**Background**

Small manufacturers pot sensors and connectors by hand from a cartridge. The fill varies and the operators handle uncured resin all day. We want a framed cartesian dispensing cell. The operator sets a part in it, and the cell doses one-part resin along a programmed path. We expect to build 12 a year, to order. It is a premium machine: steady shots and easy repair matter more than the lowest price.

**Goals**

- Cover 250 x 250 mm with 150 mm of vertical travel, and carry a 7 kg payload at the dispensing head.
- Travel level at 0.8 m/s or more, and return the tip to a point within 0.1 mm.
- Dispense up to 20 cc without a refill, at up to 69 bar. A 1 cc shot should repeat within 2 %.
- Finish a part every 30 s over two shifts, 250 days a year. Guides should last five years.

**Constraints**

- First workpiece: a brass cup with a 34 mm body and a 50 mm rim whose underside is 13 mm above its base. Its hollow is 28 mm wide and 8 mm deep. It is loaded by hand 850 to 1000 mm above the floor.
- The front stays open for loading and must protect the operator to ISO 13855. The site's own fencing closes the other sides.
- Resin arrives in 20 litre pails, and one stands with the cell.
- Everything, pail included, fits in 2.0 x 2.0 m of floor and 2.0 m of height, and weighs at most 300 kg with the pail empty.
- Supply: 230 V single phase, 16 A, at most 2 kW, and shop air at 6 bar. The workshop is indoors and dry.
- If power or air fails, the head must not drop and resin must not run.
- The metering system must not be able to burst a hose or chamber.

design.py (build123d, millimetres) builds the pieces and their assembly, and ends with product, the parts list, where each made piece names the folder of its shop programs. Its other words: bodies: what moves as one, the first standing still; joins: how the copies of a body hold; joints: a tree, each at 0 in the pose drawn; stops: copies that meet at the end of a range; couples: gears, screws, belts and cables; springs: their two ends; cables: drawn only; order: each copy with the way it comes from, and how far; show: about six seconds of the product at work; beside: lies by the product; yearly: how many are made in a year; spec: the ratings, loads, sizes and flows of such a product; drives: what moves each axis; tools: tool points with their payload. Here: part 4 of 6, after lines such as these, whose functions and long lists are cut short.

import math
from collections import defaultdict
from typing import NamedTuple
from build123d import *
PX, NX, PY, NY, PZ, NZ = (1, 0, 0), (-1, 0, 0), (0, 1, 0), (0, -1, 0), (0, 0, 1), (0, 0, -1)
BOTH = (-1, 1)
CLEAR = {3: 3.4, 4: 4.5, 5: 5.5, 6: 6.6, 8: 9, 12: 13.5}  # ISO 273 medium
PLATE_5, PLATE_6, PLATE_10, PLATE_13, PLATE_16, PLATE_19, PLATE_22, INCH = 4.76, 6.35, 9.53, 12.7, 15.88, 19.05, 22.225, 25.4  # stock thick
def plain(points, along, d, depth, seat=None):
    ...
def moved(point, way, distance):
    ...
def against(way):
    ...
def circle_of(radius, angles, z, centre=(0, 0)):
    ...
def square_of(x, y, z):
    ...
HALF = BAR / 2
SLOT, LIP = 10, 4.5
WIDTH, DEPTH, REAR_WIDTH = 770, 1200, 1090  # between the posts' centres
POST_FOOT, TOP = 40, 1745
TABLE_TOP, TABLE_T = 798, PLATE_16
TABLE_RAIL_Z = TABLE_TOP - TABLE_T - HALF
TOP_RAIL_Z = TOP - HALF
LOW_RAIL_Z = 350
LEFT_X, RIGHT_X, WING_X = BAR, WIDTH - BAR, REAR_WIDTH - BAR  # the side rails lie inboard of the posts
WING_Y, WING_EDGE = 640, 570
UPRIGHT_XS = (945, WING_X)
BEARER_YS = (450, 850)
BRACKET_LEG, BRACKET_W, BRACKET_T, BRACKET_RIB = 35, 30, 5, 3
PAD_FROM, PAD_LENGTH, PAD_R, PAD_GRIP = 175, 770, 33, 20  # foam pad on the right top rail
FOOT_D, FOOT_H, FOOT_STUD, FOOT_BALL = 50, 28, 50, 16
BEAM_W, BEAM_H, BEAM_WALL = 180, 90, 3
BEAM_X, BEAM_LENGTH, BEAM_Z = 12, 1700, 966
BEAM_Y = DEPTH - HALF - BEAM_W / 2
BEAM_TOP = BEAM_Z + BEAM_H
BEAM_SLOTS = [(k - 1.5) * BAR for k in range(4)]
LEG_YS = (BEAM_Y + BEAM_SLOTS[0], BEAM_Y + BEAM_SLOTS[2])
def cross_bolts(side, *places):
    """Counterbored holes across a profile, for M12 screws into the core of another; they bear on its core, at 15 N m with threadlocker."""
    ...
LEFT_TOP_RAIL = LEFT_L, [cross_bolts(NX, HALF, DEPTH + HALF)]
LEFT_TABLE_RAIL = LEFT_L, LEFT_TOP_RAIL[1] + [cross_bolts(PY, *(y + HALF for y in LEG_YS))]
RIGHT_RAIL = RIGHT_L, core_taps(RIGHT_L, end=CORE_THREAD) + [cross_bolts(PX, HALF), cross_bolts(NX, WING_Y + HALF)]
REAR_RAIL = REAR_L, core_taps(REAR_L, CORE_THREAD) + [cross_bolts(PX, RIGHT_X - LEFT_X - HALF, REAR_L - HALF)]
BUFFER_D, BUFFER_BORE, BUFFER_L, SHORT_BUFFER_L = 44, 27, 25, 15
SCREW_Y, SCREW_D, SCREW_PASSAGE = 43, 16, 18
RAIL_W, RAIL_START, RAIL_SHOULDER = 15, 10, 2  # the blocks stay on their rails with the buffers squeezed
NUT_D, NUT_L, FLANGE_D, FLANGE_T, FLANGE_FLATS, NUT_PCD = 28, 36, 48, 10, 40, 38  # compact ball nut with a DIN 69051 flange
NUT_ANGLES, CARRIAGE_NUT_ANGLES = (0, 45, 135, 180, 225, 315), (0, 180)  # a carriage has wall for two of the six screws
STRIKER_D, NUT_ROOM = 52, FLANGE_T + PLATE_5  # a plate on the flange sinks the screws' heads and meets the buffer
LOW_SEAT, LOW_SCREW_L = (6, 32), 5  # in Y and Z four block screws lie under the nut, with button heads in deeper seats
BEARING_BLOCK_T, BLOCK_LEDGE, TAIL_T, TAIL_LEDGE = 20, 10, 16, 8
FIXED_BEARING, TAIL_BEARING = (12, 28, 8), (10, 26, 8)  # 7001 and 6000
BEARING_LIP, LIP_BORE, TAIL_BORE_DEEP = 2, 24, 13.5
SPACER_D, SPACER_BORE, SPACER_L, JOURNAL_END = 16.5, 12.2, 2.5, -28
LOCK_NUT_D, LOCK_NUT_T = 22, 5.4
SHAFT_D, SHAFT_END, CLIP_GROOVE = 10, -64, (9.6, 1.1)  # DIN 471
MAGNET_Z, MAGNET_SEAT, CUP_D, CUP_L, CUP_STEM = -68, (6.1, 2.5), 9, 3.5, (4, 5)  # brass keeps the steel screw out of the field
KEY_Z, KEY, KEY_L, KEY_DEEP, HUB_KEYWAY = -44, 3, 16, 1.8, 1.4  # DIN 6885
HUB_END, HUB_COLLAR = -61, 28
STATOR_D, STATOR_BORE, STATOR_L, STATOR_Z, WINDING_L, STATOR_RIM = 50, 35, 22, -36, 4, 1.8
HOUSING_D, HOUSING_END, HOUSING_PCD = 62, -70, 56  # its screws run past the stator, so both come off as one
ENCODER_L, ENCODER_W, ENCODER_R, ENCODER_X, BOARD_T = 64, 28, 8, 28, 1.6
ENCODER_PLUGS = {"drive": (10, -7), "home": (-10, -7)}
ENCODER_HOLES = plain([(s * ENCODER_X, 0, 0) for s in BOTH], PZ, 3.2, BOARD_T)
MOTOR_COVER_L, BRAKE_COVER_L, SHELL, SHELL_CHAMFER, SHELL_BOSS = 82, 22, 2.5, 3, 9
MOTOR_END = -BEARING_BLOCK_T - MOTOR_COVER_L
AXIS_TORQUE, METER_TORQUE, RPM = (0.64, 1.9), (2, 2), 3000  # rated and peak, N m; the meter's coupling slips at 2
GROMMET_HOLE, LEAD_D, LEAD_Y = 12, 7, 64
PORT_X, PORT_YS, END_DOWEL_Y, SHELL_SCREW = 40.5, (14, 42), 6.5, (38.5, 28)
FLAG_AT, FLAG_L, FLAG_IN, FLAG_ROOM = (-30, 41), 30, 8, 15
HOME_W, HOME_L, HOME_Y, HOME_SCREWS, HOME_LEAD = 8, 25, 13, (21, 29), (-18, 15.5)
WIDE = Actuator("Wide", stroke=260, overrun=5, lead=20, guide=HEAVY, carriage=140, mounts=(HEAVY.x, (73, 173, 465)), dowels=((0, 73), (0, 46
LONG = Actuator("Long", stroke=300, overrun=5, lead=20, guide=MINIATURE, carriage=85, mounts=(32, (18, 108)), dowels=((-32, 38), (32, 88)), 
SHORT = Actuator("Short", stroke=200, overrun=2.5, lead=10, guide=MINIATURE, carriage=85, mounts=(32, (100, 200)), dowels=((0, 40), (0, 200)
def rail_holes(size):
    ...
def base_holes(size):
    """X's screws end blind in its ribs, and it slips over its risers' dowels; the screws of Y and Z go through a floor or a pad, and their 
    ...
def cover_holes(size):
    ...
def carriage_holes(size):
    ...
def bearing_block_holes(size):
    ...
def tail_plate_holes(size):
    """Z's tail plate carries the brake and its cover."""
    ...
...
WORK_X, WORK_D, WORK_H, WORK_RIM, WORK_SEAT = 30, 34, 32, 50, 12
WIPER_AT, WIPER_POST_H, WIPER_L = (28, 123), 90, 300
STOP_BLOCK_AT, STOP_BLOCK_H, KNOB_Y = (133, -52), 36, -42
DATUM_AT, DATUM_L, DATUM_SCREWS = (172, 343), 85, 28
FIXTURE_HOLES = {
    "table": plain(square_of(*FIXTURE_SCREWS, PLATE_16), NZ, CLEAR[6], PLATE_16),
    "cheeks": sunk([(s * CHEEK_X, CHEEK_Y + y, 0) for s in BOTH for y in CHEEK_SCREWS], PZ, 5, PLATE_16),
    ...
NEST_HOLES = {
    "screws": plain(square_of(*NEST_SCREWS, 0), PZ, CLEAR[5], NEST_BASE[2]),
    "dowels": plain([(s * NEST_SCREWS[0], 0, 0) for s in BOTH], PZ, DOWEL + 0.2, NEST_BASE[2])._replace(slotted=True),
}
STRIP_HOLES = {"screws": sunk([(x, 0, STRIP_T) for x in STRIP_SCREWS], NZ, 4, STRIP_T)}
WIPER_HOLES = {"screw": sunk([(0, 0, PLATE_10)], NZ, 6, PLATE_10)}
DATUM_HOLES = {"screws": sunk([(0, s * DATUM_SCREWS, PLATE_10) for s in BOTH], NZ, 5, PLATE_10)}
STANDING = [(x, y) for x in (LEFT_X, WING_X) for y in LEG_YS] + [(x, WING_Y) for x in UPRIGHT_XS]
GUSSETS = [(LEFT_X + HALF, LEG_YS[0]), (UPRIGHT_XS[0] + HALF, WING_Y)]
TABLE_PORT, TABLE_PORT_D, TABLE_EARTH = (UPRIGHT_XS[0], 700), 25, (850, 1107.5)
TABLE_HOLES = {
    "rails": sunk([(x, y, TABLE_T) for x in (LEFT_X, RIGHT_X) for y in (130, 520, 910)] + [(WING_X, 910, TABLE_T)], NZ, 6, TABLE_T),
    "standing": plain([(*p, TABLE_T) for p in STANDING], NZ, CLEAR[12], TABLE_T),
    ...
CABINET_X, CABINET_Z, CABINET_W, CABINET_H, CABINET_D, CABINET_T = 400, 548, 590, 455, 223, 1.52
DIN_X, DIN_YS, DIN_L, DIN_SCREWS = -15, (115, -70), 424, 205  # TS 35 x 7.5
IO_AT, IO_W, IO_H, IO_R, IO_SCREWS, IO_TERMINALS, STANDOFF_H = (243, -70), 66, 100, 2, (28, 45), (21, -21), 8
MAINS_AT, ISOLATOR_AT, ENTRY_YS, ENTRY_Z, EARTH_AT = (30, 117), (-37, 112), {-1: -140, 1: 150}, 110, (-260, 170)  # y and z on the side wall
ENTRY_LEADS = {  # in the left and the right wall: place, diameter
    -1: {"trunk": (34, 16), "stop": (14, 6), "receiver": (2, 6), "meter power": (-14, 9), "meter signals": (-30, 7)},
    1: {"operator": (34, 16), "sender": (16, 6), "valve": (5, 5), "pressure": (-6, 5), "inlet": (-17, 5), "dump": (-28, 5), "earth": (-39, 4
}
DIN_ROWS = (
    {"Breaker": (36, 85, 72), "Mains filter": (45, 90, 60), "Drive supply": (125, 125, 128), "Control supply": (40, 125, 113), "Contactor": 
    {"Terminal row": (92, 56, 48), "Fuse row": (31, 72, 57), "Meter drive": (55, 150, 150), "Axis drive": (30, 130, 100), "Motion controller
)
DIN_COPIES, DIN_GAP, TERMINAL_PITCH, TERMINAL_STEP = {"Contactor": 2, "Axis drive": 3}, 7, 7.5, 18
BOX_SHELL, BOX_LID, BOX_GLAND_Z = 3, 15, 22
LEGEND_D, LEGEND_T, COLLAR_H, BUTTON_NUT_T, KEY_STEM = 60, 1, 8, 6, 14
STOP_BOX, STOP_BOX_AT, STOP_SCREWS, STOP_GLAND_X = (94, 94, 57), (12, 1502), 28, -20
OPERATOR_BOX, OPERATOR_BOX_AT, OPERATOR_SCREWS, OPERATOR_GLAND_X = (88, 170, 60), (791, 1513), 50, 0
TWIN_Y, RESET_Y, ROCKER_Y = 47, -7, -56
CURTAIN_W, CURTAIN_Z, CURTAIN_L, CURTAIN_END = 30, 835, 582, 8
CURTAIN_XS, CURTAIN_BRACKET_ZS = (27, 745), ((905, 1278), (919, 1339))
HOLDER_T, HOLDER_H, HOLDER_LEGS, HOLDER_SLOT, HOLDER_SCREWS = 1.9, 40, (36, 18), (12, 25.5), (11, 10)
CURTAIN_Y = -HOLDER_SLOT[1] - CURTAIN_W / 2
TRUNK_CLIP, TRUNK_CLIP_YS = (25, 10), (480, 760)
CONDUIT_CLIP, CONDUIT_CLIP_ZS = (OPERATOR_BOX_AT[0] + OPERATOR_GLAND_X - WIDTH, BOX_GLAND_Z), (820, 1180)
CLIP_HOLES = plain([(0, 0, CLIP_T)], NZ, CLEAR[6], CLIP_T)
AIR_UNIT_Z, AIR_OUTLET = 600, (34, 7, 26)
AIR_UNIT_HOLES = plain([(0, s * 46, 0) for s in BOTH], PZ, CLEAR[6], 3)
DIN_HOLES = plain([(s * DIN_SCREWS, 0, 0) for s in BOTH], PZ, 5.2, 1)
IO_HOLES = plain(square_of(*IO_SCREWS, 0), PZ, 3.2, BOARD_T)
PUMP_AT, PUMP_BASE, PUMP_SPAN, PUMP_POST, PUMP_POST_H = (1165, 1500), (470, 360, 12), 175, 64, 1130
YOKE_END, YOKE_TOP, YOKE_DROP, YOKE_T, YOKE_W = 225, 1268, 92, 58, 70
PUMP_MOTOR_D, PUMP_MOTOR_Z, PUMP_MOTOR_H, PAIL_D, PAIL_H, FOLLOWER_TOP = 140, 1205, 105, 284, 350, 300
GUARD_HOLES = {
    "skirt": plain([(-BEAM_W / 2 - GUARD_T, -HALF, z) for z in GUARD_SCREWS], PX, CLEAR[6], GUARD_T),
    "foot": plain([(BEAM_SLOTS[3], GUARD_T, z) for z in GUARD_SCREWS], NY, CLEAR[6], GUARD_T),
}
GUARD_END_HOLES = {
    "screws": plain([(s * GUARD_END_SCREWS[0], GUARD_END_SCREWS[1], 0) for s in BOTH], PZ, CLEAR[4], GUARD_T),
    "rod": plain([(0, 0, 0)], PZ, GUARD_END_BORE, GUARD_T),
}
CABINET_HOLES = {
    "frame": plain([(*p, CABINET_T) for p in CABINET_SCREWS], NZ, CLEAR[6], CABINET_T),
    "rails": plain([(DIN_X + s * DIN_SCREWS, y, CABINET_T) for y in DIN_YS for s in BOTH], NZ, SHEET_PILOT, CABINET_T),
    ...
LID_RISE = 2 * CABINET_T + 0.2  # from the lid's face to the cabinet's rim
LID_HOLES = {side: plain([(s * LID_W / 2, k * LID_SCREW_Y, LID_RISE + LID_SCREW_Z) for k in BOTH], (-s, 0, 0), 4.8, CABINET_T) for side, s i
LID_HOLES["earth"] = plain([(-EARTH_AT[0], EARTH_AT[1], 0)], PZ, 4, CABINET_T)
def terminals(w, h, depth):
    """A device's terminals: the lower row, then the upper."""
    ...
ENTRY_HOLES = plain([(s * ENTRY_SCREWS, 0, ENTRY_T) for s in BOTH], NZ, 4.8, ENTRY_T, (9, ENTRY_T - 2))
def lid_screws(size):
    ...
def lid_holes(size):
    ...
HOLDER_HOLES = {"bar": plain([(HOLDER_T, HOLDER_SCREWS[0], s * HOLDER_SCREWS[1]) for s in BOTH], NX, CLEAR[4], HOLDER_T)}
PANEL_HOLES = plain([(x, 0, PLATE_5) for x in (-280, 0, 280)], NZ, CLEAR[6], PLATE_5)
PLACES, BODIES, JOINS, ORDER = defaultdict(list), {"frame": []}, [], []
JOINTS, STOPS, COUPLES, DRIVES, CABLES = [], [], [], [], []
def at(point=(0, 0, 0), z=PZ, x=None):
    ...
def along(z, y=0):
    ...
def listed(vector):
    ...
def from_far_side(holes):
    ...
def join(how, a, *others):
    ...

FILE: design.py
class Bench:
    """A frame in which pieces are fitted: it names each copy, gives it to a body and notes its step."""

    def __init__(self, frame=Location(), body="frame", steps=ORDER):
        self.frame, self.body, self.steps = frame, body, steps

    def within(self, place=Location(), body=None):
        return Bench(self.frame * place, body or self.body, self.steps)

    def aside(self, place=Location(), body=None):
        """A bench of its own, for a group that is fitted as one."""
        return Bench(self.frame * place, body or self.body, [])

    def point(self, *p):
        return listed((self.frame * Location(p)).position)

    def way(self, way):
        return listed((self.frame * Location(way)).position - self.frame.position)

    def lay(self, piece, place=Location(), body=None):
        PLACES[piece].append(self.frame * place)
        name = f"{piece}-{len(PLACES[piece])}"
        if (body or self.body) != "frame":
            BODIES.setdefault(body or self.body, []).append(name)
        return name

    def step(self, names, way=None, travel=0, **more):
        self.steps.append({"put": list(names), **({"from": self.way(way), "travel": travel} if way and self.steps else {}), **more})
        return names

    def put(self, piece, place=Location(), way=None, travel=0, body=None):
        return self.step([self.lay(piece, place, body)], way, travel)[0]

    def put_all(self, piece, places, way, travel):
        return self.step([self.lay(piece, place) for place in places], way, travel)

    def put_unit(self, parts, way=None, travel=0):
        """The parts of one bought unit, each as (piece, place) or (piece, place, body)."""
        return self.step([self.lay(*part) for part in parts], way, travel)

    def fit(self, group, name, way=None, travel=0, path=None):
        name = f"{name} {sum('group' in step for step in ORDER) + 1}"
        ORDER.append({"group": name, "steps": group.steps})
        self.step(["@" + name], way, travel, **({"path": [self.way(move) for move in path]} if path else {}))

    def screws(self, kind, d, length, holes, travel=0, **more):
        """A screw in each hole, with its head on the mouth or on the counterbore's floor."""
        sunk_by = holes.seat[1] if holes.seat else 0
        piece = f"{kind} screw {'' if kind == 'Tapping' else 'M'}{d}x{length}"
        names = [self.lay(piece, at(moved(p, holes.along, sunk_by), against(holes.along))) for p in holes.points]
        return self.step(names, against(holes.along), travel or length + sunk_by + 2, **more)

    def dowels(self, into, holes, piece="Dowel"):
        """A pin pressed to the floor of each reamed hole."""
        out = against(holes.along)
        join("press", into, *self.put_all(piece, [at(moved(p, holes.along, holes.depth), out) for p in holes.points], out, holes.depth + 2))

    def slot_nuts(self, d, holes, groove):
        """A hammer nut in the slot behind each hole."""
        out = against(holes.along)
        for p in holes.points:
            seat = moved(p, holes.along, holes.depth + LIP)
            self.step([self.lay(f"Hammer nut M{d}", at(seat, out, groove))], out, 14, turn={"at": self.point(*seat), "axis": self.way(out), "angle": 90})

    def rings(self, bearing, z, way, travel, turning, y=0):
        # Balls, cage and seals lie between the two rings and are left out
        return self.put_unit([(f"Bearing {bearing} outer ring", along(z, y)), (f"Bearing {bearing} inner ring", along(z, y), turning)], way, travel)


CELL = Bench()


# ---------------------------------------------------------------- frame
def side_rail(x, y, z):
    return at((x, y, z), PY, PX)


def cross_rail(x, y, z, face=PY):
    return at((x, y, z), PX, face)


def bolt_through(bench, place, holes, length=50):
    bench.within(place).screws("Cap", 12, length, holes)


def fit_bracket(bench, corner, a, b, groove_a, groove_b):
    """A corner bracket with its legs along a and b; each leg is screwed to a slot, or without a groove to the table."""
    legs = [(plain([moved(moved(corner, leg, HALF), out, BRACKET_T)], against(out), CLEAR[8], BRACKET_T), groove) for leg, out, groove in ((a, b, groove_a), (b, a, groove_b))]
    for holes, groove in legs:
        if groove:
            bench.slot_nuts(8, holes, groove)
    bench.put("Corner bracket", at(corner, b, a), moved(a, b, 1), 12)
    for holes, _ in legs:
        bench.screws("Button", 8, 16, holes, BRACKET_LEG)


def cap_bar(bench, bar, point, way):
    join("press", bar, bench.put("End cap", at(point, way, PX), way, 12))


def build_rails(bench, z, left, left_holes, wing, cross_face):
    """The table's frame and the top frame are alike: a rectangle and a wing."""
    left_at, right_at, wing_at = side_rail(LEFT_X, -HALF, z), side_rail(RIGHT_X, -HALF, z), side_rail(WING_X, WING_Y - HALF, z)
    rear_at = cross_rail(LEFT_X + HALF, DEPTH, z)
    left_rail = bench.put(left, left_at)
    bench.put("Front rail", cross_rail(LEFT_X + HALF, 0, z), PX, 30)
    bench.put("Rear rail", rear_at, PX, 30)
    bolt_through(bench, left_at, left_holes[0])
    right_rail = bench.put("Right rail", right_at, PZ, 50)
    bench.put("Wing cross rail", cross_rail(RIGHT_X + HALF, WING_Y, z, cross_face), PZ, 50)
    wing_rail = bench.put(wing, wing_at, PZ, 50)
    for place, holes in ((right_at, RIGHT_RAIL[1][1]), (right_at, RIGHT_RAIL[1][2]), (rear_at, REAR_RAIL[1][1])):
        bolt_through(bench, place, holes)
    fit_bracket(bench, (WING_X - HALF, WING_Y + HALF, z), NX, PY, PX, PY)
    cap_bar(bench, left_rail, (LEFT_X, -HALF, z), NY)
    cap_bar(bench, left_rail, (LEFT_X, DEPTH + HALF, z), PY)
    cap_bar(bench, right_rail, (RIGHT_X, -HALF, z), NY)
    cap_bar(bench, wing_rail, (WING_X, WING_Y - HALF, z), NY)


# Each post: where it stands, the way to the rail that it carries, and the run of that rail.
POSTS = [((0, 0), PX, PY), ((WIDTH, 0), NX, PY), ((0, DEPTH), PX, PY), ((REAR_WIDTH, DEPTH), NX, PX)]


def hang_on_post(xy, inward, run, z):
    fit_bracket(CELL, moved((*xy, z - HALF), inward, HALF), inward, NZ, run, PZ)


def brace_post(xy, inward, z):
    """A level bracket between a post and the side rail's outer face."""
    back = NY if xy[1] else PY
    fit_bracket(CELL, moved(moved((*xy, z), inward, HALF), back, HALF), against(inward), back, PZ, PY)


def fit_earth(bench, face):
    """A ring terminal and a toothed washer on a face at that height; returns the height over them."""
    bench.put("Earth terminal", along(face), PZ, 12)
    bench.put("Toothed washer", along(face + 0.8), PZ, 12)
    return face + 1.3


def build_stand():
    z = TABLE_RAIL_Z
    build_rails(CELL, z, "Left table rail", LEFT_TABLE_RAIL[1], "Wing table rail", NY)
    for y in BEARER_YS:
        CELL.put("Bearer", cross_rail(LEFT_X + HALF, y, z), PZ, 50)
        fit_bracket(CELL, (LEFT_X + HALF, y + HALF, z), PX, PY, PX, PY)
        fit_bracket(CELL, (RIGHT_X - HALF, y + HALF, z), NX, PY, PX, PY)
    for xy, inward, run in POSTS:
        leg = CELL.aside(at((*xy, 0), PZ, inward))
        cap_bar(leg, leg.put("Post", along(POST_FOOT)), (0, 0, TOP), PZ)
        foot = leg.aside()
        foot.put_unit([("Foot stud", along(FOOT_H)), ("Foot", along(FOOT_H))])
        foot.put("Foot nut", along(POST_FOOT - 10.8), PZ, 55)
        leg.fit(foot, "foot", NZ, 42)
        CELL.fit(leg, "post", against(inward), 40)
        hang_on_post(xy, inward, run, z)
        if xy == (0, DEPTH):
            CELL.put("Low rail", cross_rail(HALF, DEPTH, LOW_RAIL_Z), PX, 30)
        if xy[1] == DEPTH:
            hang_on_post(xy, inward, PX, LOW_RAIL_Z)
        brace_post(xy, inward, z)

    table = CELL.within(along(TABLE_TOP - TABLE_T))
    table.slot_nuts(6, TABLE_HOLES["rails"], PY)
    plate = table.put("Table", way=PZ, travel=1000)
    table.screws("Sunk", 6, 25, TABLE_HOLES["rails"])
    table.dowels(plate, TABLE_HOLES["riser dowels"])
    table.dowels(plate, TABLE_HOLES["fixture dowels"], "Fixture dowel")
    join("press", plate, CELL.put("Table bush", at((*TABLE_PORT, TABLE_TOP)), PZ, 20))
    bond = table.within(at((*TABLE_EARTH, 0), NZ, PY))
    bond.screws("Cap", 4, 10, plain([(0, 0, fit_earth(bond, 0))], NZ, CLEAR[4], 1))
    for x, y in STANDING:
        CELL.put("Upright" if y == WING_Y else "Beam leg", at((x, y, TABLE_TOP)), PZ, 30)
        bolt_through(CELL, at((x, y, z)), cross_bolts(NZ, 0), 65)
        if (x + HALF, y) in GUSSETS:
            fit_bracket(CELL, (x + HALF, y, TABLE_TOP), PX, PZ, None, PZ)


def build_top():
    top, z = CELL.aside(), TOP_RAIL_Z
    build_rails(top, z, "Left top rail", LEFT_TOP_RAIL[1], "Wing top rail", PY)
    fit_bracket(top, (RIGHT_X - HALF, DEPTH - HALF, z), NX, NY, PX, PY)
    join("glue", f"Right rail-{len(PLACES['Right rail'])}", top.put("Foam pad", at((RIGHT_X, PAD_FROM, TOP), PY, NX), PZ, 30))
    CELL.fit(top, "top frame", PZ, 80)
    for x in UPRIGHT_XS:
        bolt_through(CELL, at((x, WING_Y, z)), cross_bolts(PZ, 0))
    for xy, inward, run in POSTS:
        hang_on_post(xy, inward, run, z)
        if xy != (0, DEPTH):
            brace_post(xy, inward, z)

# ---------------------------------------------------------------- cables
def station(bench, point, way):
    return [bench.body, bench.point(*point), bench.way(Vector(way).normalized())]


def laid(bench, radius, *corners):
    """The stations of straight runs that are joined by bends of one radius."""
    points = [Vector(c) for c in corners]
    ways = [(b - a).normalized() for a, b in zip(points, points[1:])]
    stations = [(points[0], ways[0])]
    for corner, before, after in zip(points[1:], ways, ways[1:]):
        reach = radius * math.tan(math.radians(before.get_angle(after)) / 2)
        if (corner - before * reach - stations[-1][0]).length > 2:
            stations.append((corner - before * reach, before))
        if reach > 0.1:
            stations.append((corner + after * reach, after))
    return [station(bench, *s) for s in stations + [(points[-1], ways[-1])]]


def cable(d, finish, *runs):
    CABLES.append({"d": d, "finish": finish, "through": [s for run in runs for s in run]})


# ---------------------------------------------------------------- axes
def note_axis(bench, name, slider, spindle, y, travel, lead, screw, nut, stops):
    """The slide, its stops, and the ball screw that turns with it."""
    line = {"on": bench.body, "at": bench.point(0, y, 0), "axis": bench.way(PZ)}
    JOINTS.append({"name": name, "type": "slide", "moves": slider, "range": list(travel), **line})
    JOINTS.append({"name": spindle, "type": "hinge", "moves": spindle, **line})
    STOPS.extend({"joint": name, "at": end, "between": pair} for end, pair in zip(travel, stops))
    COUPLES.append({"follows": spindle, "drive": name, "ratio": -360 / lead, "between": [screw, nut], "unit": True})


def note_drive(name, by, torque, lead, rpm, brake=False):
    """torque: the motor's rated and peak, N m; the ball screw passes on 90 %."""
    rated, peak = (round(0.9 * 2000 * math.pi * t / lead, -1) for t in torque)
    DRIVES.append({"joint": name, "by": by, "rated": rated, "peak": peak, "speed": lead * rpm / 60, "brake": brake})


def fit_fixed_bearings(bench, spindle):
    """A pair of angular contact bearings, clamped on the screw by a spacer and a lock nut, and in their seat by the retainer."""
    z = -BEARING_LIP
    for _ in BOTH:
        z -= FIXED_BEARING[2]
        bench.rings(7001, z, NZ, 70, spindle)
    bench.put("Bearing spacer", along(z - SPACER_L), NZ, 55, spindle)
    bench.put("Lock nut", along(z - SPACER_L - LOCK_NUT_T), NZ, 50, spindle)
    bench.put("Bearing retainer", way=NZ, travel=55)
    bench.screws("Cap", 4, 16, RETAINER_HOLES["block"])


def fit_striker(bench, angles, travel):
    """The bench stands on the seat of a ball nut's flange; the same screws hold the nut and its striker plate."""
    plate = bench.within(along(FLANGE_T))
    striker = plate.put("Striker plate", way=PZ, travel=travel)
    plate.screws("Sunk", 5, 25, STRIKER_HOLES["screws"]._replace(points=circle_of(NUT_PCD / 2, angles, PLATE_5)))
    return striker


def fit_buffer(bench, plate, length, way):
    buffer = bench.put("Buffer" if length == BUFFER_L else "Short buffer", at(z=way), way, 8)
    join("glue", plate, buffer)
    return buffer


def sized(size, piece):
    return f"Wide {piece.lower()}" if size == WIDE else piece


def fit_motor(axis, size, spindle, screw):
    """The frameless motor on the screw's end, its encoder and its cover; returns stator and rotor."""
    shaft = axis.within(along(0, SCREW_Y))
    fit_fixed_bearings(shaft, spindle)
    shaft.put("Key", at((SHAFT_D / 2 - KEY_DEEP, 0, KEY_Z), PX, PZ), PX, 5, spindle)
    housing = shaft.put("Motor housing", way=NZ, travel=60)
    shaft.screws("Cap", 3, 60, MOTOR_HOUSING_HOLES["block"])
    hub = shaft.put("Rotor hub", way=NZ, travel=50, body=spindle)
    join("snap", screw, shaft.put("Circlip", along(HUB_END - 1), NZ, 15, spindle))
    stator, *_, rotor = shaft.put_unit([("Stator", along(STATOR_Z)), ("Winding", along(STATOR_Z)), ("Winding", at((0, 0, STATOR_Z - STATOR_L), NZ)), ("Rotor", along(STATOR_Z - STATOR_L), spindle)], NZ, 45)
    join("glue", housing, stator)
    join("glue", hub, rotor)
    cup = shaft.put("Magnet cup", along(SHAFT_END), NZ, 10, spindle)
    join("glue", cup, screw, shaft.put("Encoder magnet", along(MAGNET_Z), NZ, 8, spindle))
    board = HOUSING_END - BOARD_T
    shaft.put("Encoder board", along(board), NZ, 10)
    shaft.within(along(board)).screws("Cap", 3, 8, ENCODER_HOLES)
    cover = axis.aside(along(MOTOR_END))
    join("snap", cover.put(sized(size, "Motor cover")), cover.put("Grommet", along(0, LEAD_Y), NZ, 8))
    axis.fit(cover, "motor cover", NZ, 70)
    axis.screws("Cap", 4, 90, plain([(*p, MOTOR_END) for p in size.across(*SHELL_SCREW)], PZ, CLEAR[4], MOTOR_COVER_L))
    drive, home = ((x, SCREW_Y + y) for x, y in ENCODER_PLUGS.values())
    cable(2.5, "grey plastic", laid(axis, 7.6, (FLAG_AT[0] + HOME_W / 2, HOME_LEAD[1], HOME_W / 2), (*HOME_LEAD, HOME_W / 2), (*HOME_LEAD, board - 22), (*home, board - 22), (*home, board)))
    cable(2.5, "grey plastic", laid(axis, 8, (*drive, board), (*drive, board - 14), (0, LEAD_Y, board - 14), (0, LEAD_Y, MOTOR_END + SHELL)))
    return stator, rotor


def fit_rails(axis, size, position, slider):
    """Each rail comes with its blocks, which are pushed aside for the screws that they cover."""
    guide, holes = size.guide, rail_holes(size)
    clear_way = axis.way((0, 0, math.copysign(1.5 * size.carriage, size.length / 2 - position)))
    for x in (-guide.x, guide.x):
        rail = axis.within(at((x, guide.floor, RAIL_START)))
        middles = [position + z - RAIL_START for z in guide.zs]
        _, *blocks = rail.put_unit([(f"{size.name} rail", Location()), *((f"{size.name} rail block", along(z), slider) for z in middles)], PY, 50)
        covered = [p for p in holes.points if any(abs(p[2] - z) < guide.block_l / 2 + 4 for z in middles)]
        rail.screws("Cap", guide.thread, guide.screws[0], holes._replace(points=[p for p in holes.points if p not in covered]))
        rail.screws("Cap", guide.thread, guide.screws[0], holes._replace(points=covered), aside=dict.fromkeys(blocks, clear_way))


def build_axis(name, place, body, size, position):
    """A ball screw actuator, built aside; the short one has a brake. Returns its bench."""
    length, brake, slider, spindle = size.length, size == SHORT, f"{name} slider", f"{name} screw"
    axis = CELL.aside(place, body)
    base = axis.put(f"{size.name} base")
    for pins in (base_holes(size)[name] for name in ("dowels", "motor dowels", "tail dowels")):
        if not pins.slotted:
            axis.dowels(base, pins)
    fit_rails(axis, size, position, slider)
    moving, holes, half = axis.within(along(position), slider), carriage_holes(size), size.carriage / 2
    carriage = moving.put(sized(size, "Carriage"), way=PY, travel=40)
    moving.screws("Cap", size.guide.thread, size.guide.screws[1], holes["blocks"])
    if "under the nut" in holes:
        moving.screws("Button thread lock", size.guide.thread, LOW_SCREW_L, holes["under the nut"])
    moving.dowels(carriage, holes["dowels"])
    join("press", carriage, moving.put("Home flag", at((*FLAG_AT, FLAG_IN - half), NZ), NZ, 10))
    nut_at = along(position + half, SCREW_Y)
    screw, nut = axis.put_unit([(f"{size.name} ball screw", along(0, SCREW_Y), spindle), (f"{size.name} ball nut", nut_at, slider)], PZ, length + 80)
    striker = fit_striker(axis.within(nut_at, slider), CARRIAGE_NUT_ANGLES, length - position)

    head = axis.aside()
    first = fit_buffer(head.within(along(0, SCREW_Y)), head.put(sized(size, "Bearing block")), BUFFER_L, PZ)
    head.put("Home switch", way=PZ, travel=10)
    head.screws("Button", 3, 16, HOME_HOLES)
    axis.fit(head, "bearing block", NZ, 100)
    axis.screws("Cap", 4, 25, bearing_block_holes(size)["base"])
    stator, rotor = fit_motor(axis, size, spindle, screw)

    end = axis.within(along(length))
    end.rings(6000, 1, PZ, 32, spindle, SCREW_Y)
    join("snap", screw, end.put("Circlip", along(1 + TAIL_BEARING[2], SCREW_Y), PZ, 22, spindle))
    tail = end.aside()
    behind = tail.put("Brake plate" if brake else sized(size, "Tail plate"))
    if size.tail_spacer:
        plate, behind = behind, tail.put("Buffer spacer", at((0, SCREW_Y, 0), NZ), NZ, 8)
        join("glue", plate, behind)
    last = fit_buffer(tail.within(along(-size.tail_spacer, SCREW_Y)), behind, size.tail_buffer, NZ)
    end.fit(tail, "tail plate", PZ, 50 + size.tail_spacer)
    end.screws("Cap", 4, 20, tail_plate_holes(size)["base"])
    if brake:
        seat = end.within(along(TAIL_T, SCREW_Y))
        seat.put_unit([("Brake", Location()), ("Brake disc", Location(), spindle)], PZ, 15)
        seat.screws("Cap", 3, 20, from_far_side(BRAKE_HOLES))
        end.put("Brake cover", at((0, 0, TAIL_T + BRAKE_COVER_L), NZ, NX), PZ, 25)
        end.screws("Cap", 4, 30, plain([(*p, TAIL_T + BRAKE_COVER_L) for p in size.across(*SHELL_SCREW)], NZ, CLEAR[4], BRAKE_COVER_L))
    lid = axis.within(along(-BLOCK_LEDGE))
    lid.put(f"{size.name} cover", way=PY, travel=25)
    lid.screws("Button", 3, 8, cover_holes(size)["screws"])

    travel = (BUFFER_L + half - position, round(length - size.tail_buffer - size.tail_spacer - NUT_ROOM - half - position, 2))
    note_axis(axis, name, slider, spindle, SCREW_Y, travel, size.lead, screw, nut, [[carriage, first], [striker, last]])
    note_drive(name, [stator, rotor], AXIS_TORQUE, size.lead, RPM, brake)
    return axis


def build_box(bench, piece, place, length, holes, caps, fittings, lean=NX):
    """A junction box, built aside: the plug that parts the motor's lead from the trunk, the caps and the conduit fittings."""
    box = bench.aside(place)
    tube = box.put(piece)
    coupler_at = at((0, BOX_WALL - BOX_H / 2, length / 2 - 14))
    join("glue", tube, box.put("Lead coupler", coupler_at, NZ, length))  # only the socket half is stuck down, and the plug pulls out; drawn as one piece
    for cap, end in zip(caps, (at(), at((0, 0, length), NZ, NX))):
        lid = box.aside(end)
        shell = lid.put(cap)
        if cap == "Lead cap":
            join("snap", shell, lid.put("Grommet", along(-BOX_CAP), NZ, 8))
        if cap == "Trunk cap":
            lid.put("Trunk gland", at((0, 0, -BOX_CAP), NZ), NZ, 12)
            lid.put("Gland nut M25", at((0, 0, SHELL - BOX_CAP), PZ, PX), PZ, 16)
        box.within(end).fit(lid, "box cap", NZ, 14)
    box.screws("Tapping", 2.9, 13, holes["caps"])
    for fitting, point in zip(fittings, holes["ports"].points):
        box.put(fitting, at(point, PY, lean), PY, 10)
    return box


def build_robot():
    """Returns the benches of the three axes and of their junction boxes."""
    for y in RISER_YS:
        riser = CELL.aside(at((X_X, y, TABLE_TOP)))
        riser.dowels(riser.put("Riser"), RISER_HOLES["axis dowel"])
        CELL.fit(riser, "riser", PZ, 20)
    x_axis = build_axis("X", at((X_X, X_START, X_Z), NY, PX), "frame", WIDE, X_AT)
    beside = Bench(steps=x_axis.steps)
    shelf = beside.aside(at((X_X, SHELF_Y, X_Z - WIDE.bed - PLATE_6)))
    x_box = build_box(CELL, "X box", at((X_BOX_X, X_BOX_Y, X_Z + BOX_H / 2), PY, NX), X_BOX_L, X_BOX_HOLES, ("Trunk cap", "Lead cap"), ("Blanking plug", "Bent conduit fitting"), NZ)
    shelf.put("Box shelf")
    shelf.put_all("Box spacer", [at(moved(p, PZ, PLATE_6)) for p in SHELF_HOLES["box"].points], PZ, 10)
    shelf.fit(x_box, "X box", PZ, 10)
    shelf.screws("Cap", 4, 25, SHELF_HOLES["box"])
    beside.fit(shelf, "box shelf", NX, 150)
    Bench(shelf.frame, steps=x_axis.steps).screws("Cap", 6, 16, SHELF_HOLES["base"])
    CELL.fit(x_axis, "X axis", PZ, 30)
    under, spots = CELL.within(along(TABLE_TOP - TABLE_T)), TABLE_HOLES["risers"].points
    under.put_all("Riser stud", [at(moved(p, PZ, TABLE_T + RISER_H + RISER_STUD_IN)) for p in spots], NZ, RISER_STUD_L)
    under.put_all("Washer M6", [at(p, NZ) for p in spots], NZ, 12)
    under.put_all("Nut M6", [at(moved(p, NZ, 1.6), NZ) for p in spots], NZ, 12)

    on_x = CELL.within(body="X slider")
    arm = on_x.within(at((ARM_X, ARM_Y, ARM_Z)))
    arm.put("Arm bracket", way=PZ, travel=20)
    arm.screws("Cap", 5, 20, ARM_HOLES["slider"])
    y_axis = build_axis("Y", at((Y_START, Y_BACK, Y_Z), PX, PZ), "X slider", LONG, Y_AT)
    CELL.fit(y_axis, "Y axis", NY, 100)
    arm.screws("Sunk", 6, 25, ARM_HOLES["base"])
    y_box = build_box(on_x, "Y box", at((Y_BOX_X, ARM_Y + BOX_W / 2, Y_BOX_Z), PX, PY), Y_BOX_L, Y_BOX_HOLES, ("Lead cap", "Blind cap"), ("Bent conduit fitting", "Conduit fitting"), NZ)
    CELL.fit(y_box, "Y box", PY, 20)
    on_x.within(y_box.frame).screws("Cap", 5, 16, Y_BOX_HOLES["mount"])

    on_y = CELL.within(body="Y slider")
    plate = on_y.within(at((Z_X, Z_PLATE_Y, Y_Z), NY, PX))
    plate.put("Z plate", way=PZ, travel=20)
    plate.screws("Sunk", 5, 20, Z_PLATE_HOLES["slider"])
    z_axis = build_axis("Z", at((Z_X, Z_BACK, Z_START), NZ, PX), "Y slider", SHORT, Z_AT)
    CELL.fit(z_axis, "Z axis", NY, 30)
    plate.screws("Cap", 6, 20, Z_PLATE_HOLES["base"])
    z_box = build_box(on_y, "Z box", at((Z_X - Z_BOX_L / 2, Z_PLATE_Y + BOX_W / 2, Z_BOX_Z), PX, PY), Z_BOX_L, Z_BOX_HOLES, ("Lead cap",) * 2, ("Conduit fitting",))
    CELL.fit(z_box, "Z box", PY, 20)
    on_y.within(z_box.frame).screws("Cap", 5, 16, Z_BOX_HOLES["mount"])
    return (x_axis, y_axis, z_axis), (x_box, y_box, z_box)


# ---------------------------------------------------------------- dispense head
def build_valve(valve):
    valve.put("Valve body")
    heel = CYLINDER_NOSE - GUIDE_L
    valve.put("Needle seal", at((0, 0, heel), NZ), PZ, 26)
    valve.put("Needle guide", along(heel), PZ, 22)
    valve.put("Seat ring", along(-VALVE_H / 2 - SEAT_RING), NZ, 5)
    seat = valve.put("Valve seat", way=NZ, travel=14)
    cylinder = valve.put("Valve cylinder", way=PZ, travel=18)
    valve.put("Seal washer", along(AIR_SEAL_Z - SEAL_WASHER_T), PZ, 95)
    valve.put("Needle seal", along(AIR_SEAL_Z), PZ, 95)
    join("press", cylinder, valve.put("Seal retainer", along(AIR_SEAL_Z + VALVE_SEAL_L + 0.2), PZ, 90))
    plunger = valve.aside(body="needle")
    needle = plunger.put("Valve needle")
    piston = plunger.put("Valve piston", along(PISTON_Z), PZ, 14)
    plunger.put("Piston ring", along(PISTON_Z + PISTON_L / 2), PZ, 10)
    valve.fit(plunger, "needle", PZ, 175)
    spring_z = PISTON_Z + PISTON_L
    spring = valve.put("Valve spring", along(spring_z), PZ, 35)
    valve.put("Valve cap", way=PZ, travel=12)
    stop = valve.aside()
    stroke_screw = stop.put("Stroke screw", along(spring_z + VALVE_LIFT + STROKE_SCREW_L))
    stop.put("Stroke nut", along(CYLINDER_TOP + CAP_HEAD_T), NZ, 45)
    valve.fit(stop, "stroke screw", PZ, 42)
    valve.put("Air elbow", at((AIR_SPOT[1] - CYLINDER_D / 2, 0, AIR_PORT_Z), NX, PY), NX, 7)
    join("press", *valve.put_unit([(piece, at((-VALVE_W / 2 - z, 0, 0), NX, PZ)) for piece, z in (("Inlet swivel", 0), ("Swivel cap", SWIVEL_L - 12))], NX, 12))
    valve.put("Pressure sensor", at((VALVE_W / 2, 0, 0), PX), PX, 12)
    nozzle = valve.aside(along(SEAT_END - NOZZLE_RING))
    nozzle.put("Nozzle")
    nozzle.put("Nozzle ring", way=PZ, travel=12)
    valve.fit(nozzle, "nozzle", NZ, 12)
    valve.put_unit([("Needle hub", along(NOZZLE_END)), ("Cannula", along(TIP_Z - VALVE_Z))], NZ, 10)
    valve.put("Tip nut", along(NOZZLE_END), NZ, 70)
    JOINTS.append({"name": "needle", "type": "slide", "on": valve.body, "moves": "needle", "at": valve.point(0, 0, 0), "axis": [0, 0, 1], "range": [0, VALVE_LIFT]})
    STOPS.extend([{"joint": "needle", "at": 0, "between": [needle, seat]}, {"joint": "needle", "at": VALVE_LIFT, "between": [needle, stroke_screw]}])
    thrust = round(AIR_BAR / 10 * math.pi / 4 * (AIR_BORE**2 - VALVE_NEEDLE_D**2))
    DRIVES.append({"joint": "needle", "by": [cylinder, piston], "rated": thrust, "peak": thrust, "speed": 60, "brake": False})
    return {"copy": spring, "from": ["needle", valve.point(0, 0, spring_z)], "to": [valve.body, valve.point(0, 0, spring_z + SPRING_L)]}


def build_head():
    """Returns the valve's bench and its spring."""
    on_z = CELL.within(body="Z slider")
    plate_at, mount_at = at((Z_X, HEAD_Y, HEAD_Z), NY, PX), at((Z_X, VALVE_Y + VALVE_W / 2, VALVE_Z))
    head = on_z.aside()
    head.put("Head plate", plate_at)
    head.put("Valve mount", mount_at, NY, 10)
    head.within(plate_at).screws("Sunk", 6, 20, HEAD_PLATE_HOLES["mount"])
    solenoid = head.within(mount_at * at((0, SOLENOID_Y, MOUNT_FOOT + MOUNT_H)))
    solenoid.put("Solenoid valve", way=PZ, travel=10)
    solenoid.screws("Cap", 3, 30, from_far_side(SOLENOID_HOLES))
    CELL.fit(head, "head plate", NY, 20)
    plate = on_z.within(plate_at)
    plate.screws("Cap", 5, 20, HEAD_PLATE_HOLES["slider"])
    steady = on_z.aside(at((Z_X + PLATE_10 / 2, HEAD_Y - PLATE_10, STEADY_FOOT), NX, NY))
    steady.dowels(steady.put("Steady"), STEADY_HOLES["dowels"])
    CELL.fit(steady, "steady", NY, 20)
    clamp = plate.within(at((0, CLAMP_Z - HEAD_Z, PLATE_10)))
    clamp.put("Steady clamp", way=PZ, travel=15)
    clamp.screws("Cap", 5, 25, CLAMP_HOLES["screws"])
    clamp.put("Set screw", along(STEADY_W + 6), PZ, 10)
    valve = on_z.aside(at((Z_X, VALVE_Y, VALVE_Z)))
    spring = build_valve(valve)
    CELL.fit(valve, "valve", NY, 20)
    on_z.within(valve.frame).screws("Cap", 5, 55, VALVE_BODY_HOLES["bolts"])
    return valve, spring


# ---------------------------------------------------------------- meter
def build_meter_drive(meter):
    rod = meter.within(body="meter rod")
    barrel = meter.within(along(BARREL_X))
    barrel.put("Barrel")
    barrel.put_all("End switch", [at((END_SWITCH_X, 0, z), PX) for z in END_SWITCH_ZS], PX, 12)
    barrel.put_all("Switch nut", [at((BARREL_W / 2, 0, z), PX) for z in END_SWITCH_ZS], PX, 20)
    barrel.put("Grease plug", at(BARREL_HOLES["grease"].points[0], PX), PX, 10)
    ram = rod.aside()
    carrier = ram.put("Nut carrier", along(CARRIER_X))
    for holes in SHOE_HOLES:
        out = against(holes.along)
        join("press", carrier, *ram.within(along(CARRIER_X)).put_all("Guide shoe", [at(p, out) for p in holes.points], out, 8))
    nut_at = at((0, 0, CARRIER_X), NZ, PX)
    screw, nut = ram.put_unit([("Meter ball screw", along(BARREL_X), "meter screw"), ("Meter ball nut", nut_at)], NZ, 80)
    striker = fit_striker(ram.within(nut_at), NUT_ANGLES, METER_SCREW_L)
    ram.put("Thrust tube", along(TUBE_X), PZ, 18)
    meter.fit(ram, "ram", PZ, 330)
    plate = barrel.aside()
    first = fit_buffer(plate, plate.put("Thrust plate"), SHORT_BUFFER_L, PZ)
    barrel.fit(plate, "thrust plate", NZ, 80)
    barrel.screws("Cap", 5, 25, THRUST_PLATE_HOLES["barrel"])
    fit_fixed_bearings(barrel, "meter screw")
    bell = meter.within(along(BELL_X))
    bell.put("Coupling housing", way=NZ, travel=45)
    bell.screws("Cap", 4, 16, from_far_side(BELL_HOLES["plate"]))
    coupling = meter.put("Coupling", along(COUPLING_X), NZ, 70, "meter screw")
    servo, shaft = bell.put_unit([("Meter servo", Location()), ("Servo shaft", Location(), "meter screw")], NZ, 40)
    bell.screws("Cap", 6, 20, from_far_side(SERVO_HOLES), SERVO_L + 20)
    join("clamp", coupling, screw, shaft)
    nose = meter.aside(along(NOSE_X))
    front = nose.put("Meter nose")
    join("press", front, nose.put("Nose bush", along(NOSE_T - BUSH_L), PZ, 28))
    last = fit_buffer(nose, front, SHORT_BUFFER_L, NZ)
    meter.fit(nose, "nose", PZ, 180)
    meter.within(along(NOSE_X)).screws("Cap", 5, 30, NOSE_HOLES["barrel"])
    face = meter.within(along(NOSE_X + NOSE_T))
    face.put("Guard end", way=PZ, travel=150)
    face.screws("Button", 4, 8, from_far_side(GUARD_END_HOLES["screws"]))
    push = rod.aside()
    push.put("Push rod", along(PUSH_X))
    push.put("Jam nut", along(TUBE_X + TUBE_L), NZ, 32)
    rod.fit(push, "push rod", PZ, 24)
    travel = (-METER_AT, round(NOSE_X - SHORT_BUFFER_L - CARRIER_L - CARRIER_X, 2))
    note_axis(meter, "meter", "meter rod", "meter screw", 0, travel, METER_LEAD, screw, nut, [[striker, first], [carrier, last]])
    note_drive("meter", [servo, shaft], METER_TORQUE, METER_LEAD, RPM)


def build_chamber(pump):
    """The metering chamber between its blocks, with its rod, the bleed valves and the inlet's train of valves."""
    first, last = pump.within(along(GLAND_BLOCK_X)), pump.within(along(END_BLOCK_X))
    first.put("Gland block")
    first.put("Packing", along(GLAND_IN), NZ, 30)
    first.put("Packing gland", way=NZ, travel=24)
    face = first.within(along(-GUARD_T))
    face.put("Guard end", way=NZ, travel=10)
    face.screws("Button", 4, 8, GUARD_END_HOLES["screws"])
    tube = pump.aside(along(GLAND_BLOCK_X + GLAND_BLOCK_L - CHAMBER_IN))
    tube.put("Chamber")
    tube.put("Chamber ring", along(CHAMBER_IN / 2), NZ, 8)
    tube.put("Chamber ring", along(CHAMBER_L - CHAMBER_IN / 2), PZ, 8)
    pump.fit(tube, "chamber", PZ, 12)
    first.put_all("Tie rod", [at(p) for p in square_of(*TIE_RODS, GLAND_BLOCK_L - 12 + TIE_ROD_L)], PZ, 14)
    last.put("End block", way=PZ, travel=62)
    last.put_all("Nut M6", [at(p) for p in END_BLOCK_HOLES["ties"].points], PZ, 16)
    for bench, holes in ((first, GLAND_BLOCK_HOLES), (last, END_BLOCK_HOLES)):
        top = at(holes["bleed"].points[0], PY, PX)
        join("press", *bench.put_unit([("Bleed valve", top), ("Bleed handle", top * along(BLEED_H))], PY, 12))
    last.put("Inlet elbow", at((0, 0, END_BLOCK_L), PZ, NX), PZ, 12)
    train, z = pump.within(at((0, 0, TRAIN_X), NX, PZ)), ELBOW_L
    for piece, length in (("Pipe nipple", NIPPLE_L), ("Check valve", CHECK_L), ("Inlet valve", INLET_L), ("Feed tee", TEE_L)):
        train.put(piece, along(z), PZ, 12)
        z += length
    join("press", *train.put_unit([("Hand valve", along(z)), ("Valve lever", along(z + HAND_VALVE_L / 2))], PZ, 12))
    train.put("Hose elbow", at((0, 0, z + HAND_VALVE_L), PZ, NY), PZ, 12)
    train.put("Hose tail", at((0, -ELBOW_L, z + HAND_VALVE_L + HOSE_ELBOW_L), NY), NY, 12)
    rod = pump.within(body="meter rod")
    rod.put("Metering rod", along(COUPLER_X + COUPLER_L), NZ, ROD_L)
    rod.put("Rod coupler", along(COUPLER_X), NZ, 17)  # its ends float 0.5 mm on each other; drawn as one piece


def stand_on_beam(group, name, xs, path):
    """Half of the meter gets its feet, and is set on the beam with their pins in the slot."""
    places = [at((x, BEAM_Y, BEAM_TOP), PZ, PY) for x in xs]
    for place in places:
        under, foot = Bench(place, steps=group.steps), CELL.aside(place)
        bar = foot.put("Meter foot")
        foot.dowels(bar, METER_FOOT_HOLES["dowels"])
        foot.dowels(bar, METER_FOOT_HOLES["pins"], "Slot pin")
        under.fit(foot, "meter foot", NZ, 10)
        under.screws("Sunk", 6, 30, METER_FOOT_HOLES["load"])
        CELL.within(place).slot_nuts(8, METER_FOOT_HOLES["beam"], PY)
    CELL.fit(group, name, path=path)
    for place in places:
        CELL.within(place).screws("Cap", 8, 25, METER_FOOT_HOLES["beam"])

def build_meter():
    beam = CELL.aside(at((BEAM_X, BEAM_Y, BEAM_Z + BEAM_H / 2), PX, PY))
    join("press", beam.put("Meter beam"), beam.put("Beam cap", at(z=NZ, x=PX), NZ, 12), beam.put("Beam cap", along(BEAM_LENGTH), PZ, 12))
    CELL.fit(beam, "beam", PZ, 800)
    for x, inward in ((LEFT_X, PX), (WING_X, NX)):
        for y in LEG_YS:
            fit_bracket(CELL, moved((x, y, BEAM_Z), inward, HALF), inward, NZ, PX, PZ)
    bearer = CELL.within(at((TRAIN_X, BEAM_Y + BEAM_W / 2, BEAM_TOP)))
    bearer.slot_nuts(8, PIPE_BEARER_HOLES["beam"], PX)
    bearer.put("Pipe bearer", way=PZ, travel=10)
    bearer.screws("Cap", 8, 30, PIPE_BEARER_HOLES["beam"])

    chamber, drive = (CELL.aside(at((0, BEAM_Y, METER_Z), PX, PY)) for _ in BOTH)
    build_chamber(chamber)
    stand_on_beam(chamber, "metering chamber", METER_FOOT_XS[2:], [(0, 0, 700)])
    bearer.screws("Cap", 5, 25, PIPE_BEARER_HOLES["valve"])
    first, last = (CELL.within(chamber.frame * along(x)) for x in (GLAND_BLOCK_X, END_BLOCK_X))
    first.put("Hose tail", at(GLAND_BLOCK_HOLES["outlet"].points[0], NX), NX, 12)
    first.put("Burst plug", at(GLAND_BLOCK_HOLES["burst"].points[0], PX, NZ), PX, 12)
    last.put("Relief valve", at(END_BLOCK_HOLES["relief"].points[0], PX, NZ), PX, 12)
    build_meter_drive(drive)
    stand_on_beam(drive, "meter drive", METER_FOOT_XS[:2], [(-20, 0, 0), (0, 0, 700)])  # it slides up as the coupler is turned onto the push rod

    guard = CELL.within(at((GUARD_X, BEAM_Y, BEAM_TOP), PX, PY))
    for holes in GUARD_HOLES.values():
        guard.slot_nuts(6, holes, PZ)
    guard.put("Rod guard", way=PY, travel=200)
    for holes in GUARD_HOLES.values():
        guard.screws("Button", 6, 12, holes)
    socket = CELL.within(at((SOCKET_X, BEAM_Y + BEAM_SLOTS[0], BEAM_TOP)))
    socket.slot_nuts(6, SOCKET_HOLES, PX)
    socket.put("Lead socket", way=PZ, travel=10)
    socket.screws("Button", 6, 16, SOCKET_HOLES)


# ---------------------------------------------------------------- fixture
def build_fixture():
    place = at((FIXTURE_X, FIXTURE_Y, TABLE_TOP + SPACER_H))
    fixture = CELL.aside(place)
    fixture.dowels(fixture.put("Fixture plate"), FIXTURE_HOLES["nest dowels"])
    fixture.put_all("Cheek", [at((s * CHEEK_X - PLATE_13 / 2, CHEEK_Y, PLATE_16), PX, PY) for s in BOTH], PZ, 10)
    fixture.screws("Sunk", 5, 25, FIXTURE_HOLES["cheeks"])
    for s in BOTH:
        strip = fixture.within(at((s * CHEEK_X, CHEEK_Y, PLATE_16 + CHEEK_H - STRIP_T), PZ, PY))
        strip.put("Wear strip", way=PZ, travel=10)
        strip.screws("Sunk", 4, 16, STRIP_HOLES["screws"])
    fixture.put("Wiper post", at((*WIPER_AT, PLATE_16)), PZ, 10)
    fixture.put("Stop block", at((*STOP_BLOCK_AT, PLATE_16)), PZ, 10)
    fixture.screws("Sunk", 6, 25, FIXTURE_HOLES["posts"])
    fixture.put("Fixture knob", at(FIXTURE_HOLES["knob"].points[0], NX), NX, 14)
    seat = fixture.within(at((*NEST_AT, PLATE_16)))
    nest = seat.put("Nest", way=PZ, travel=100)
    seat.screws("Cap", 5, 20, from_far_side(NEST_HOLES["screws"]))
    plate = CELL.within(place)
    plate.put_all("Fixture spacer", [at(p) for p in square_of(*FIXTURE_SCREWS, -SPACER_H)], PZ, 12)
    plate.fit(fixture, "fixture", PZ, 30)
    plate.screws("Cap", 6, 25, FIXTURE_HOLES["table"])
    wiper = plate.within(at((*WIPER_AT, PLATE_16 + WIPER_POST_H)))
    wiper.put("Wiper bar", way=PZ, travel=10)
    wiper.screws("Sunk", 6, 20, WIPER_HOLES["screw"])
    join("rests", CELL.within(seat.frame).put("Workpiece", at((WORK_X, 0, NEST_H - WORK_SEAT)), PZ, 14), nest)
    datum = CELL.within(at((*DATUM_AT, TABLE_TOP)))
    datum.put("Datum bar", way=PZ, travel=10)
    datum.screws("Sunk", 5, 20, DATUM_HOLES["screws"])


# ---------------------------------------------------------------- controls
def fit_panel_device(bench, parts, panel):
    """A 22 mm device from the front, and its nut from behind."""
    device = bench.put_unit(parts, PZ, 48)
    bench.put("Mounting nut", along(-panel - BUTTON_NUT_T), NZ, 45)
    return device


def entry_frame(side):
    return at((side * CABINET_W / 2, ENTRY_YS[side], ENTRY_Z), (side, 0, 0), PZ)


def fit_earth_stud(bench, sheet):
    join("press", sheet, bench.put("Earth stud", way=NZ, travel=12))
    bench.put("Earth nut", along(fit_earth(bench, CABINET_T)), PZ, 12)


def build_cabinet():
    """Returns its bench, and the rows of terminals of each device."""
    place = at((CABINET_X, DEPTH - HALF, CABINET_Z), NY, PX)
    cabinet, points = CELL.aside(place), {}
    shell = cabinet.put("Cabinet")
    join("press", shell, *cabinet.put_all("Standoff", [at(p) for p in CABINET_HOLES["standoffs"].points], NZ, 10))
    fit_earth_stud(cabinet.within(at(CABINET_HOLES["earth"].points[0])), shell)
    wall = cabinet.within(at((-CABINET_W / 2, *MAINS_AT), NX))
    wall.put("Mains inlet", way=PZ, travel=12)
    wall.put("Gland nut M20", along(-CABINET_T - 5), NZ, 10)
    fit_panel_device(cabinet.within(at((-CABINET_W / 2, *ISOLATOR_AT), NX, PZ)), [("Isolator", Location())], CABINET_T)
    for side, piece in ((-1, "Left entry plate"), (1, "Right entry plate")):
        entry = cabinet.within(entry_frame(side))
        entry.put(piece, way=PZ, travel=10)
        entry.screws("Tapping", 4.2, 9.5, ENTRY_HOLES)
    for y, row in zip(DIN_YS, DIN_ROWS):
        rail = cabinet.within(at((DIN_X, y, CABINET_T)))
        name = rail.put("Mounting rail", way=PZ, travel=230)
        rail.screws("Tapping", 4.2, 9.5, from_far_side(DIN_HOLES))
        devices = [(piece, size) for piece, size in row.items() for _ in range(DIN_COPIES.get(piece, 1))]
        x = -(sum(size[0] + DIN_GAP for _, size in devices) - DIN_GAP) / 2
        for piece, size in devices:
            device = rail.put(piece, at((x + size[0] / 2, 0, 0)), PZ, 230)
            join("snap", name, device)
            points[device] = [[(DIN_X + x + size[0] / 2 + p[0], y + p[1], CABINET_T + p[2]) for p in side] for side in terminals(*size)]
            x += size[0] + DIN_GAP
    board = cabinet.within(at((*IO_AT, STANDOFF_H)))
    board.put("Output board", way=PZ, travel=230)
    board.screws("Cap", 3, 8, from_far_side(IO_HOLES))

    hung = CELL.within(place)
    hung.slot_nuts(6, CABINET_HOLES["frame"], PX)
    hung.fit(cabinet, "cabinet", path=[(0, 0, 10), (0, -70, 0), (0, 0, 300)])
    for point in CABINET_HOLES["frame"].points:
        hung.screws("Button", 6, 12, CABINET_HOLES["frame"]._replace(points=[point]), CABINET_D + 4)
    lid_at = at((0, 0, CABINET_D + LID_RISE), NZ, NX)
    lid = hung.aside(lid_at)
    fit_earth_stud(lid.within(at(LID_HOLES["earth"].points[0])), lid.put("Cabinet lid"))
    hung.fit(lid, "cabinet lid", path=[(0, 0, 24), (0, -70, 0), (0, 0, 300)])
    for side in ("left", "right"):
        hung.within(lid_at).screws("Tapping", 4.2, 9.5, LID_HOLES[side])
    return hung, points


def build_button_box(name, size, place, post_x, screws, gland, gland_x):
    """Hangs the box on its post, and returns its bench and the bench on which its lid is fitted out."""
    box = CELL.within(at((place[0], -HALF, place[1]), NY, PX))
    holes = plain([(post_x - place[0], s * screws, BOX_SHELL) for s in BOTH], NZ, CLEAR[6], BOX_SHELL)
    box.slot_nuts(6, holes, PY)
    box.put(name, way=PZ, travel=10)
    box.screws("Button", 6, 12, holes)
    box.put(gland, at((gland_x, -size[1] / 2, BOX_GLAND_Z), NY), NY, 10)
    return box, box.aside(along(size[2]))


def close_button_box(box, lid, size):
    box.fit(lid, "lid", PZ, 50)
    box.screws("Tapping", 3.5, 16, lid_holes(size)._replace(points=[(*p, size[2]) for p in lid_screws(size)]))


def build_controls():
    for piece, z in (("Lower front panel", TABLE_RAIL_Z), ("Upper front panel", TOP_RAIL_Z)):
        panel = CELL.within(at((WIDTH / 2, -HALF, z), NY, PX))
        panel.slot_nuts(6, PANEL_HOLES, PX)
        panel.put(piece, way=PZ, travel=10)
        panel.screws("Button", 6, 16, PANEL_HOLES)
    stop, lid = build_button_box("Stop box", STOP_BOX, STOP_BOX_AT, 0, STOP_SCREWS, "Stop gland", STOP_GLAND_X)
    lid.put("Stop box lid")
    lid.put("Stop legend", way=PZ, travel=5)
    join("press", *fit_panel_device(lid, [("Stop button", along(LEGEND_T)), ("Mushroom", along(LEGEND_T + COLLAR_H))], BOX_SHELL))
    close_button_box(stop, lid, STOP_BOX)
    operator, lid = build_button_box("Operator box", OPERATOR_BOX, OPERATOR_BOX_AT, WIDTH, OPERATOR_SCREWS, "Operator gland", OPERATOR_GLAND_X)
    join("snap", lid.put("Operator box lid"), lid.put("Rocker switch", along(0, ROCKER_Y), PZ, 24))
    fit_panel_device(lid.within(along(0, TWIN_Y)), [("Twin button", Location()), ("Start key", along(8, 13)), ("Halt key", along(8, -13))], BOX_SHELL)
    fit_panel_device(lid.within(along(0, RESET_Y)), [("Reset button", Location()), ("Reset key", along(COLLAR_H))], BOX_SHELL)
    close_button_box(operator, lid, OPERATOR_BOX)

    holders = [((CURTAIN_XS[0] - CURTAIN_W / 2, -HALF), NX), ((WIDTH - HALF, CURTAIN_Y + CURTAIN_W / 2), PY)]
    for side, (name, facing) in enumerate((("Receiver", PX), ("Sender", NX))):
        curtain = CELL.aside()
        bar_at = at((CURTAIN_XS[side], CURTAIN_Y, CURTAIN_Z), PZ, facing)
        curtain.put_unit([(f"{name} bar", bar_at), (f"{name} window", bar_at), (f"{name} plug", bar_at * along(-CURTAIN_END - 22))])
        places = [at((*holders[side][0], z), PZ, holders[side][1]) for z in CURTAIN_BRACKET_ZS[side]]
        slot = plain([(HOLDER_SLOT[side], HOLDER_T, 0)], NY, CLEAR[6], HOLDER_T)
        for place in places:
            curtain.within(place).put("Curtain holder", way=PX, travel=10)
            curtain.within(place).screws("Button", 4, 8, HOLDER_HOLES["bar"])
            CELL.within(place).slot_nuts(6, slot, PZ)
        CELL.fit(curtain, name.lower(), NY, 60)
        for place in places:
            CELL.within(place).screws("Button", 6, 12, slot)

    clips = [("Trunk clip", at((LEFT_X - HALF, y, TABLE_RAIL_Z), NX, NZ)) for y in TRUNK_CLIP_YS] + [("Conduit clip", at((WIDTH, -HALF, z), NY, PX)) for z in CONDUIT_CLIP_ZS]
    for piece, place in clips:
        clip = CELL.within(place)
        clip.slot_nuts(6, CLIP_HOLES, PY)
        clip.put(piece, way=PZ, travel=40)
        clip.screws("Button", 6, 12, CLIP_HOLES)

    air = CELL.within(at((REAR_WIDTH, DEPTH + HALF, AIR_UNIT_Z), PY, NX))
    air.slot_nuts(6, from_far_side(AIR_UNIT_HOLES), PY)
    air.put("Air unit", way=PZ, travel=10)
    air.screws("Button", 6, 12, from_far_side(AIR_UNIT_HOLES))
    return stop, operator


def build_pump():
    pump = CELL.within(at((*PUMP_AT, 0)))
    parts = [("Pump ram", Location()), ("Pump yoke", Location()), ("Pump motor", along(PUMP_MOTOR_Z)), ("Pump top", along(PUMP_MOTOR_Z + PUMP_MOTOR_H)),
             ("Pump regulator", at((-PUMP_SPAN, 0, YOKE_TOP))), ("Pail", along(PUMP_BASE[2]))]
    return pump.put_unit(parts, PY, 300)


build_stand()
build_meter()
build_fixture()
AXES, BOXES = build_robot()
VALVE, VALVE_SPRING = build_head()
build_top()
CABINET, TERMINALS = build_cabinet()
STOP, OPERATOR = build_controls()
PUMP = build_pump()


# ================================================================ leads, conduits and hoses
# A lead's cores, and the pairs of wires in the cabinet, are drawn as one strand
BLACK, GREY, PALE, AIR_TUBE, BRAID = "black rubber", "#4a5258 plastic", "#d9dee6 plastic", "#9aa3a8 plastic", "#8a877a plastic"
HOSE_LOOP_Z, LEAD_LOOP_Z = 900, 440
ON_X, ON_Y, ON_Z = (CELL.within(body=f"{name} slider") for name in "XYZ")


def coupler_face(length, way):
    """The middle of the lead coupler's face toward one end of its box."""
    return 0, BOX_WALL + 6 - BOX_H / 2, length / 2 + way * 14


def motor_entry(axis):
    """Through the cover's grommet to the winding."""
    return [station(axis, (0, LEAD_Y, z), PZ) for z in (MOTOR_END - 6, STATOR_Z - STATOR_L - WINDING_L)]


def from_box(box, length, way):
    """From the lead coupler out through the grommet of a cap."""
    z = length / 2 + way * (length / 2 + BOX_CAP + 4)
    return [station(box, coupler_face(length, way), (0, 0, way)), station(box, (0, 0, z - way * 14), (0, 0, way)), station(box, (0, 0, z), (0, 0, way))]


def in_fitting(box, z, way=1):
    """Stations inside a straight conduit fitting, outward or inward."""
    return [station(box, (0, BOX_H / 2 + y, z), (0, way, 0)) for y in (-8, BOOT_NUT + BOOT_L)[::way]]


def in_bent_fitting(box, z, lean, way=1):
    """The same, in a fitting whose bend protector leans."""
    angle, foot = BOOT_L / BOOT_BEND_R, BOX_H / 2 + BOOT_NUT
    tip = moved((0, foot + BOOT_BEND_R * math.sin(angle), z), lean, BOOT_BEND_R * (1 - math.cos(angle)))
    stations = [((0, BOX_H / 2 - 8, z), PY), ((0, foot, z), PY), (tip, moved(PY, lean, math.tan(angle)))]
    return [station(box, point, Vector(heading) * way) for point, heading in stations[::way]]


def on_board(y):
    """A terminal of the output board."""
    return IO_AT[0] + 8 - IO_W / 2, IO_AT[1] + y, STANDOFF_H + BOARD_T + 2


def entry(side, lead):
    """The corners of a lead's way through an entry plate: one outside the cabinet, and those inside, up to its terminal."""
    y, z = ENTRY_YS[side], ENTRY_Z + ENTRY_LEADS[side][lead][0]
    row, relay, drive, controller = (TERMINALS[f"{name}-1"] for name in ("Terminal row", "Safety relay", "Meter drive", "Motion controller"))
    ends = {"stop": row[0][2], "receiver": row[0][0], "sender": relay[1][5], "dump": relay[1][3], "pressure": controller[1][13], "valve": on_board(IO_TERMINALS[1]), "inlet": on_board(IO_TERMINALS[1] - 10)}
    if lead in ends:
        corners = [(side * (CABINET_W / 2 - 35), y, z), (*ends[lead][:2], z), ends[lead]]
    elif lead == "earth":  # between the two rows of devices
        bond = row[1][10]
        corners = [(CABINET_W / 2 - 35, y, z), (CABINET_W / 2 - 60, 25, z), (bond[0], 25, z), (*bond[:2], z), bond]
    elif lead == "trunk":
        x, edge = row[0][5][0], row[0][5][1] - 7
        corners = [(x - 45, y, z), (x, edge - 95, 18), (x, edge, 18)]
    elif lead == "operator":
        x, edge = controller[1][12][0], controller[1][12][1] + 7
        corners = [(x + 60, y, z), (x + 35, edge + 70, 35), (x, edge, 35)]
    else:  # the meter's leads plug into the underside of its drive
        x, edge = drive[0][3][0], drive[0][3][1] - 7
        corners = [(x - 90, y, z), (x - 50, edge - 50, z), (x, edge - 50, z), (x, edge, z)]
    return CABINET.point(side * (CABINET_W / 2 + 64), y, z), [CABINET.point(*corner) for corner in corners]


def air_outlet(side):
    return REAR_WIDTH - AIR_OUTLET[0], DEPTH + HALF + AIR_OUTLET[2], AIR_UNIT_Z + side * AIR_OUTLET[1]
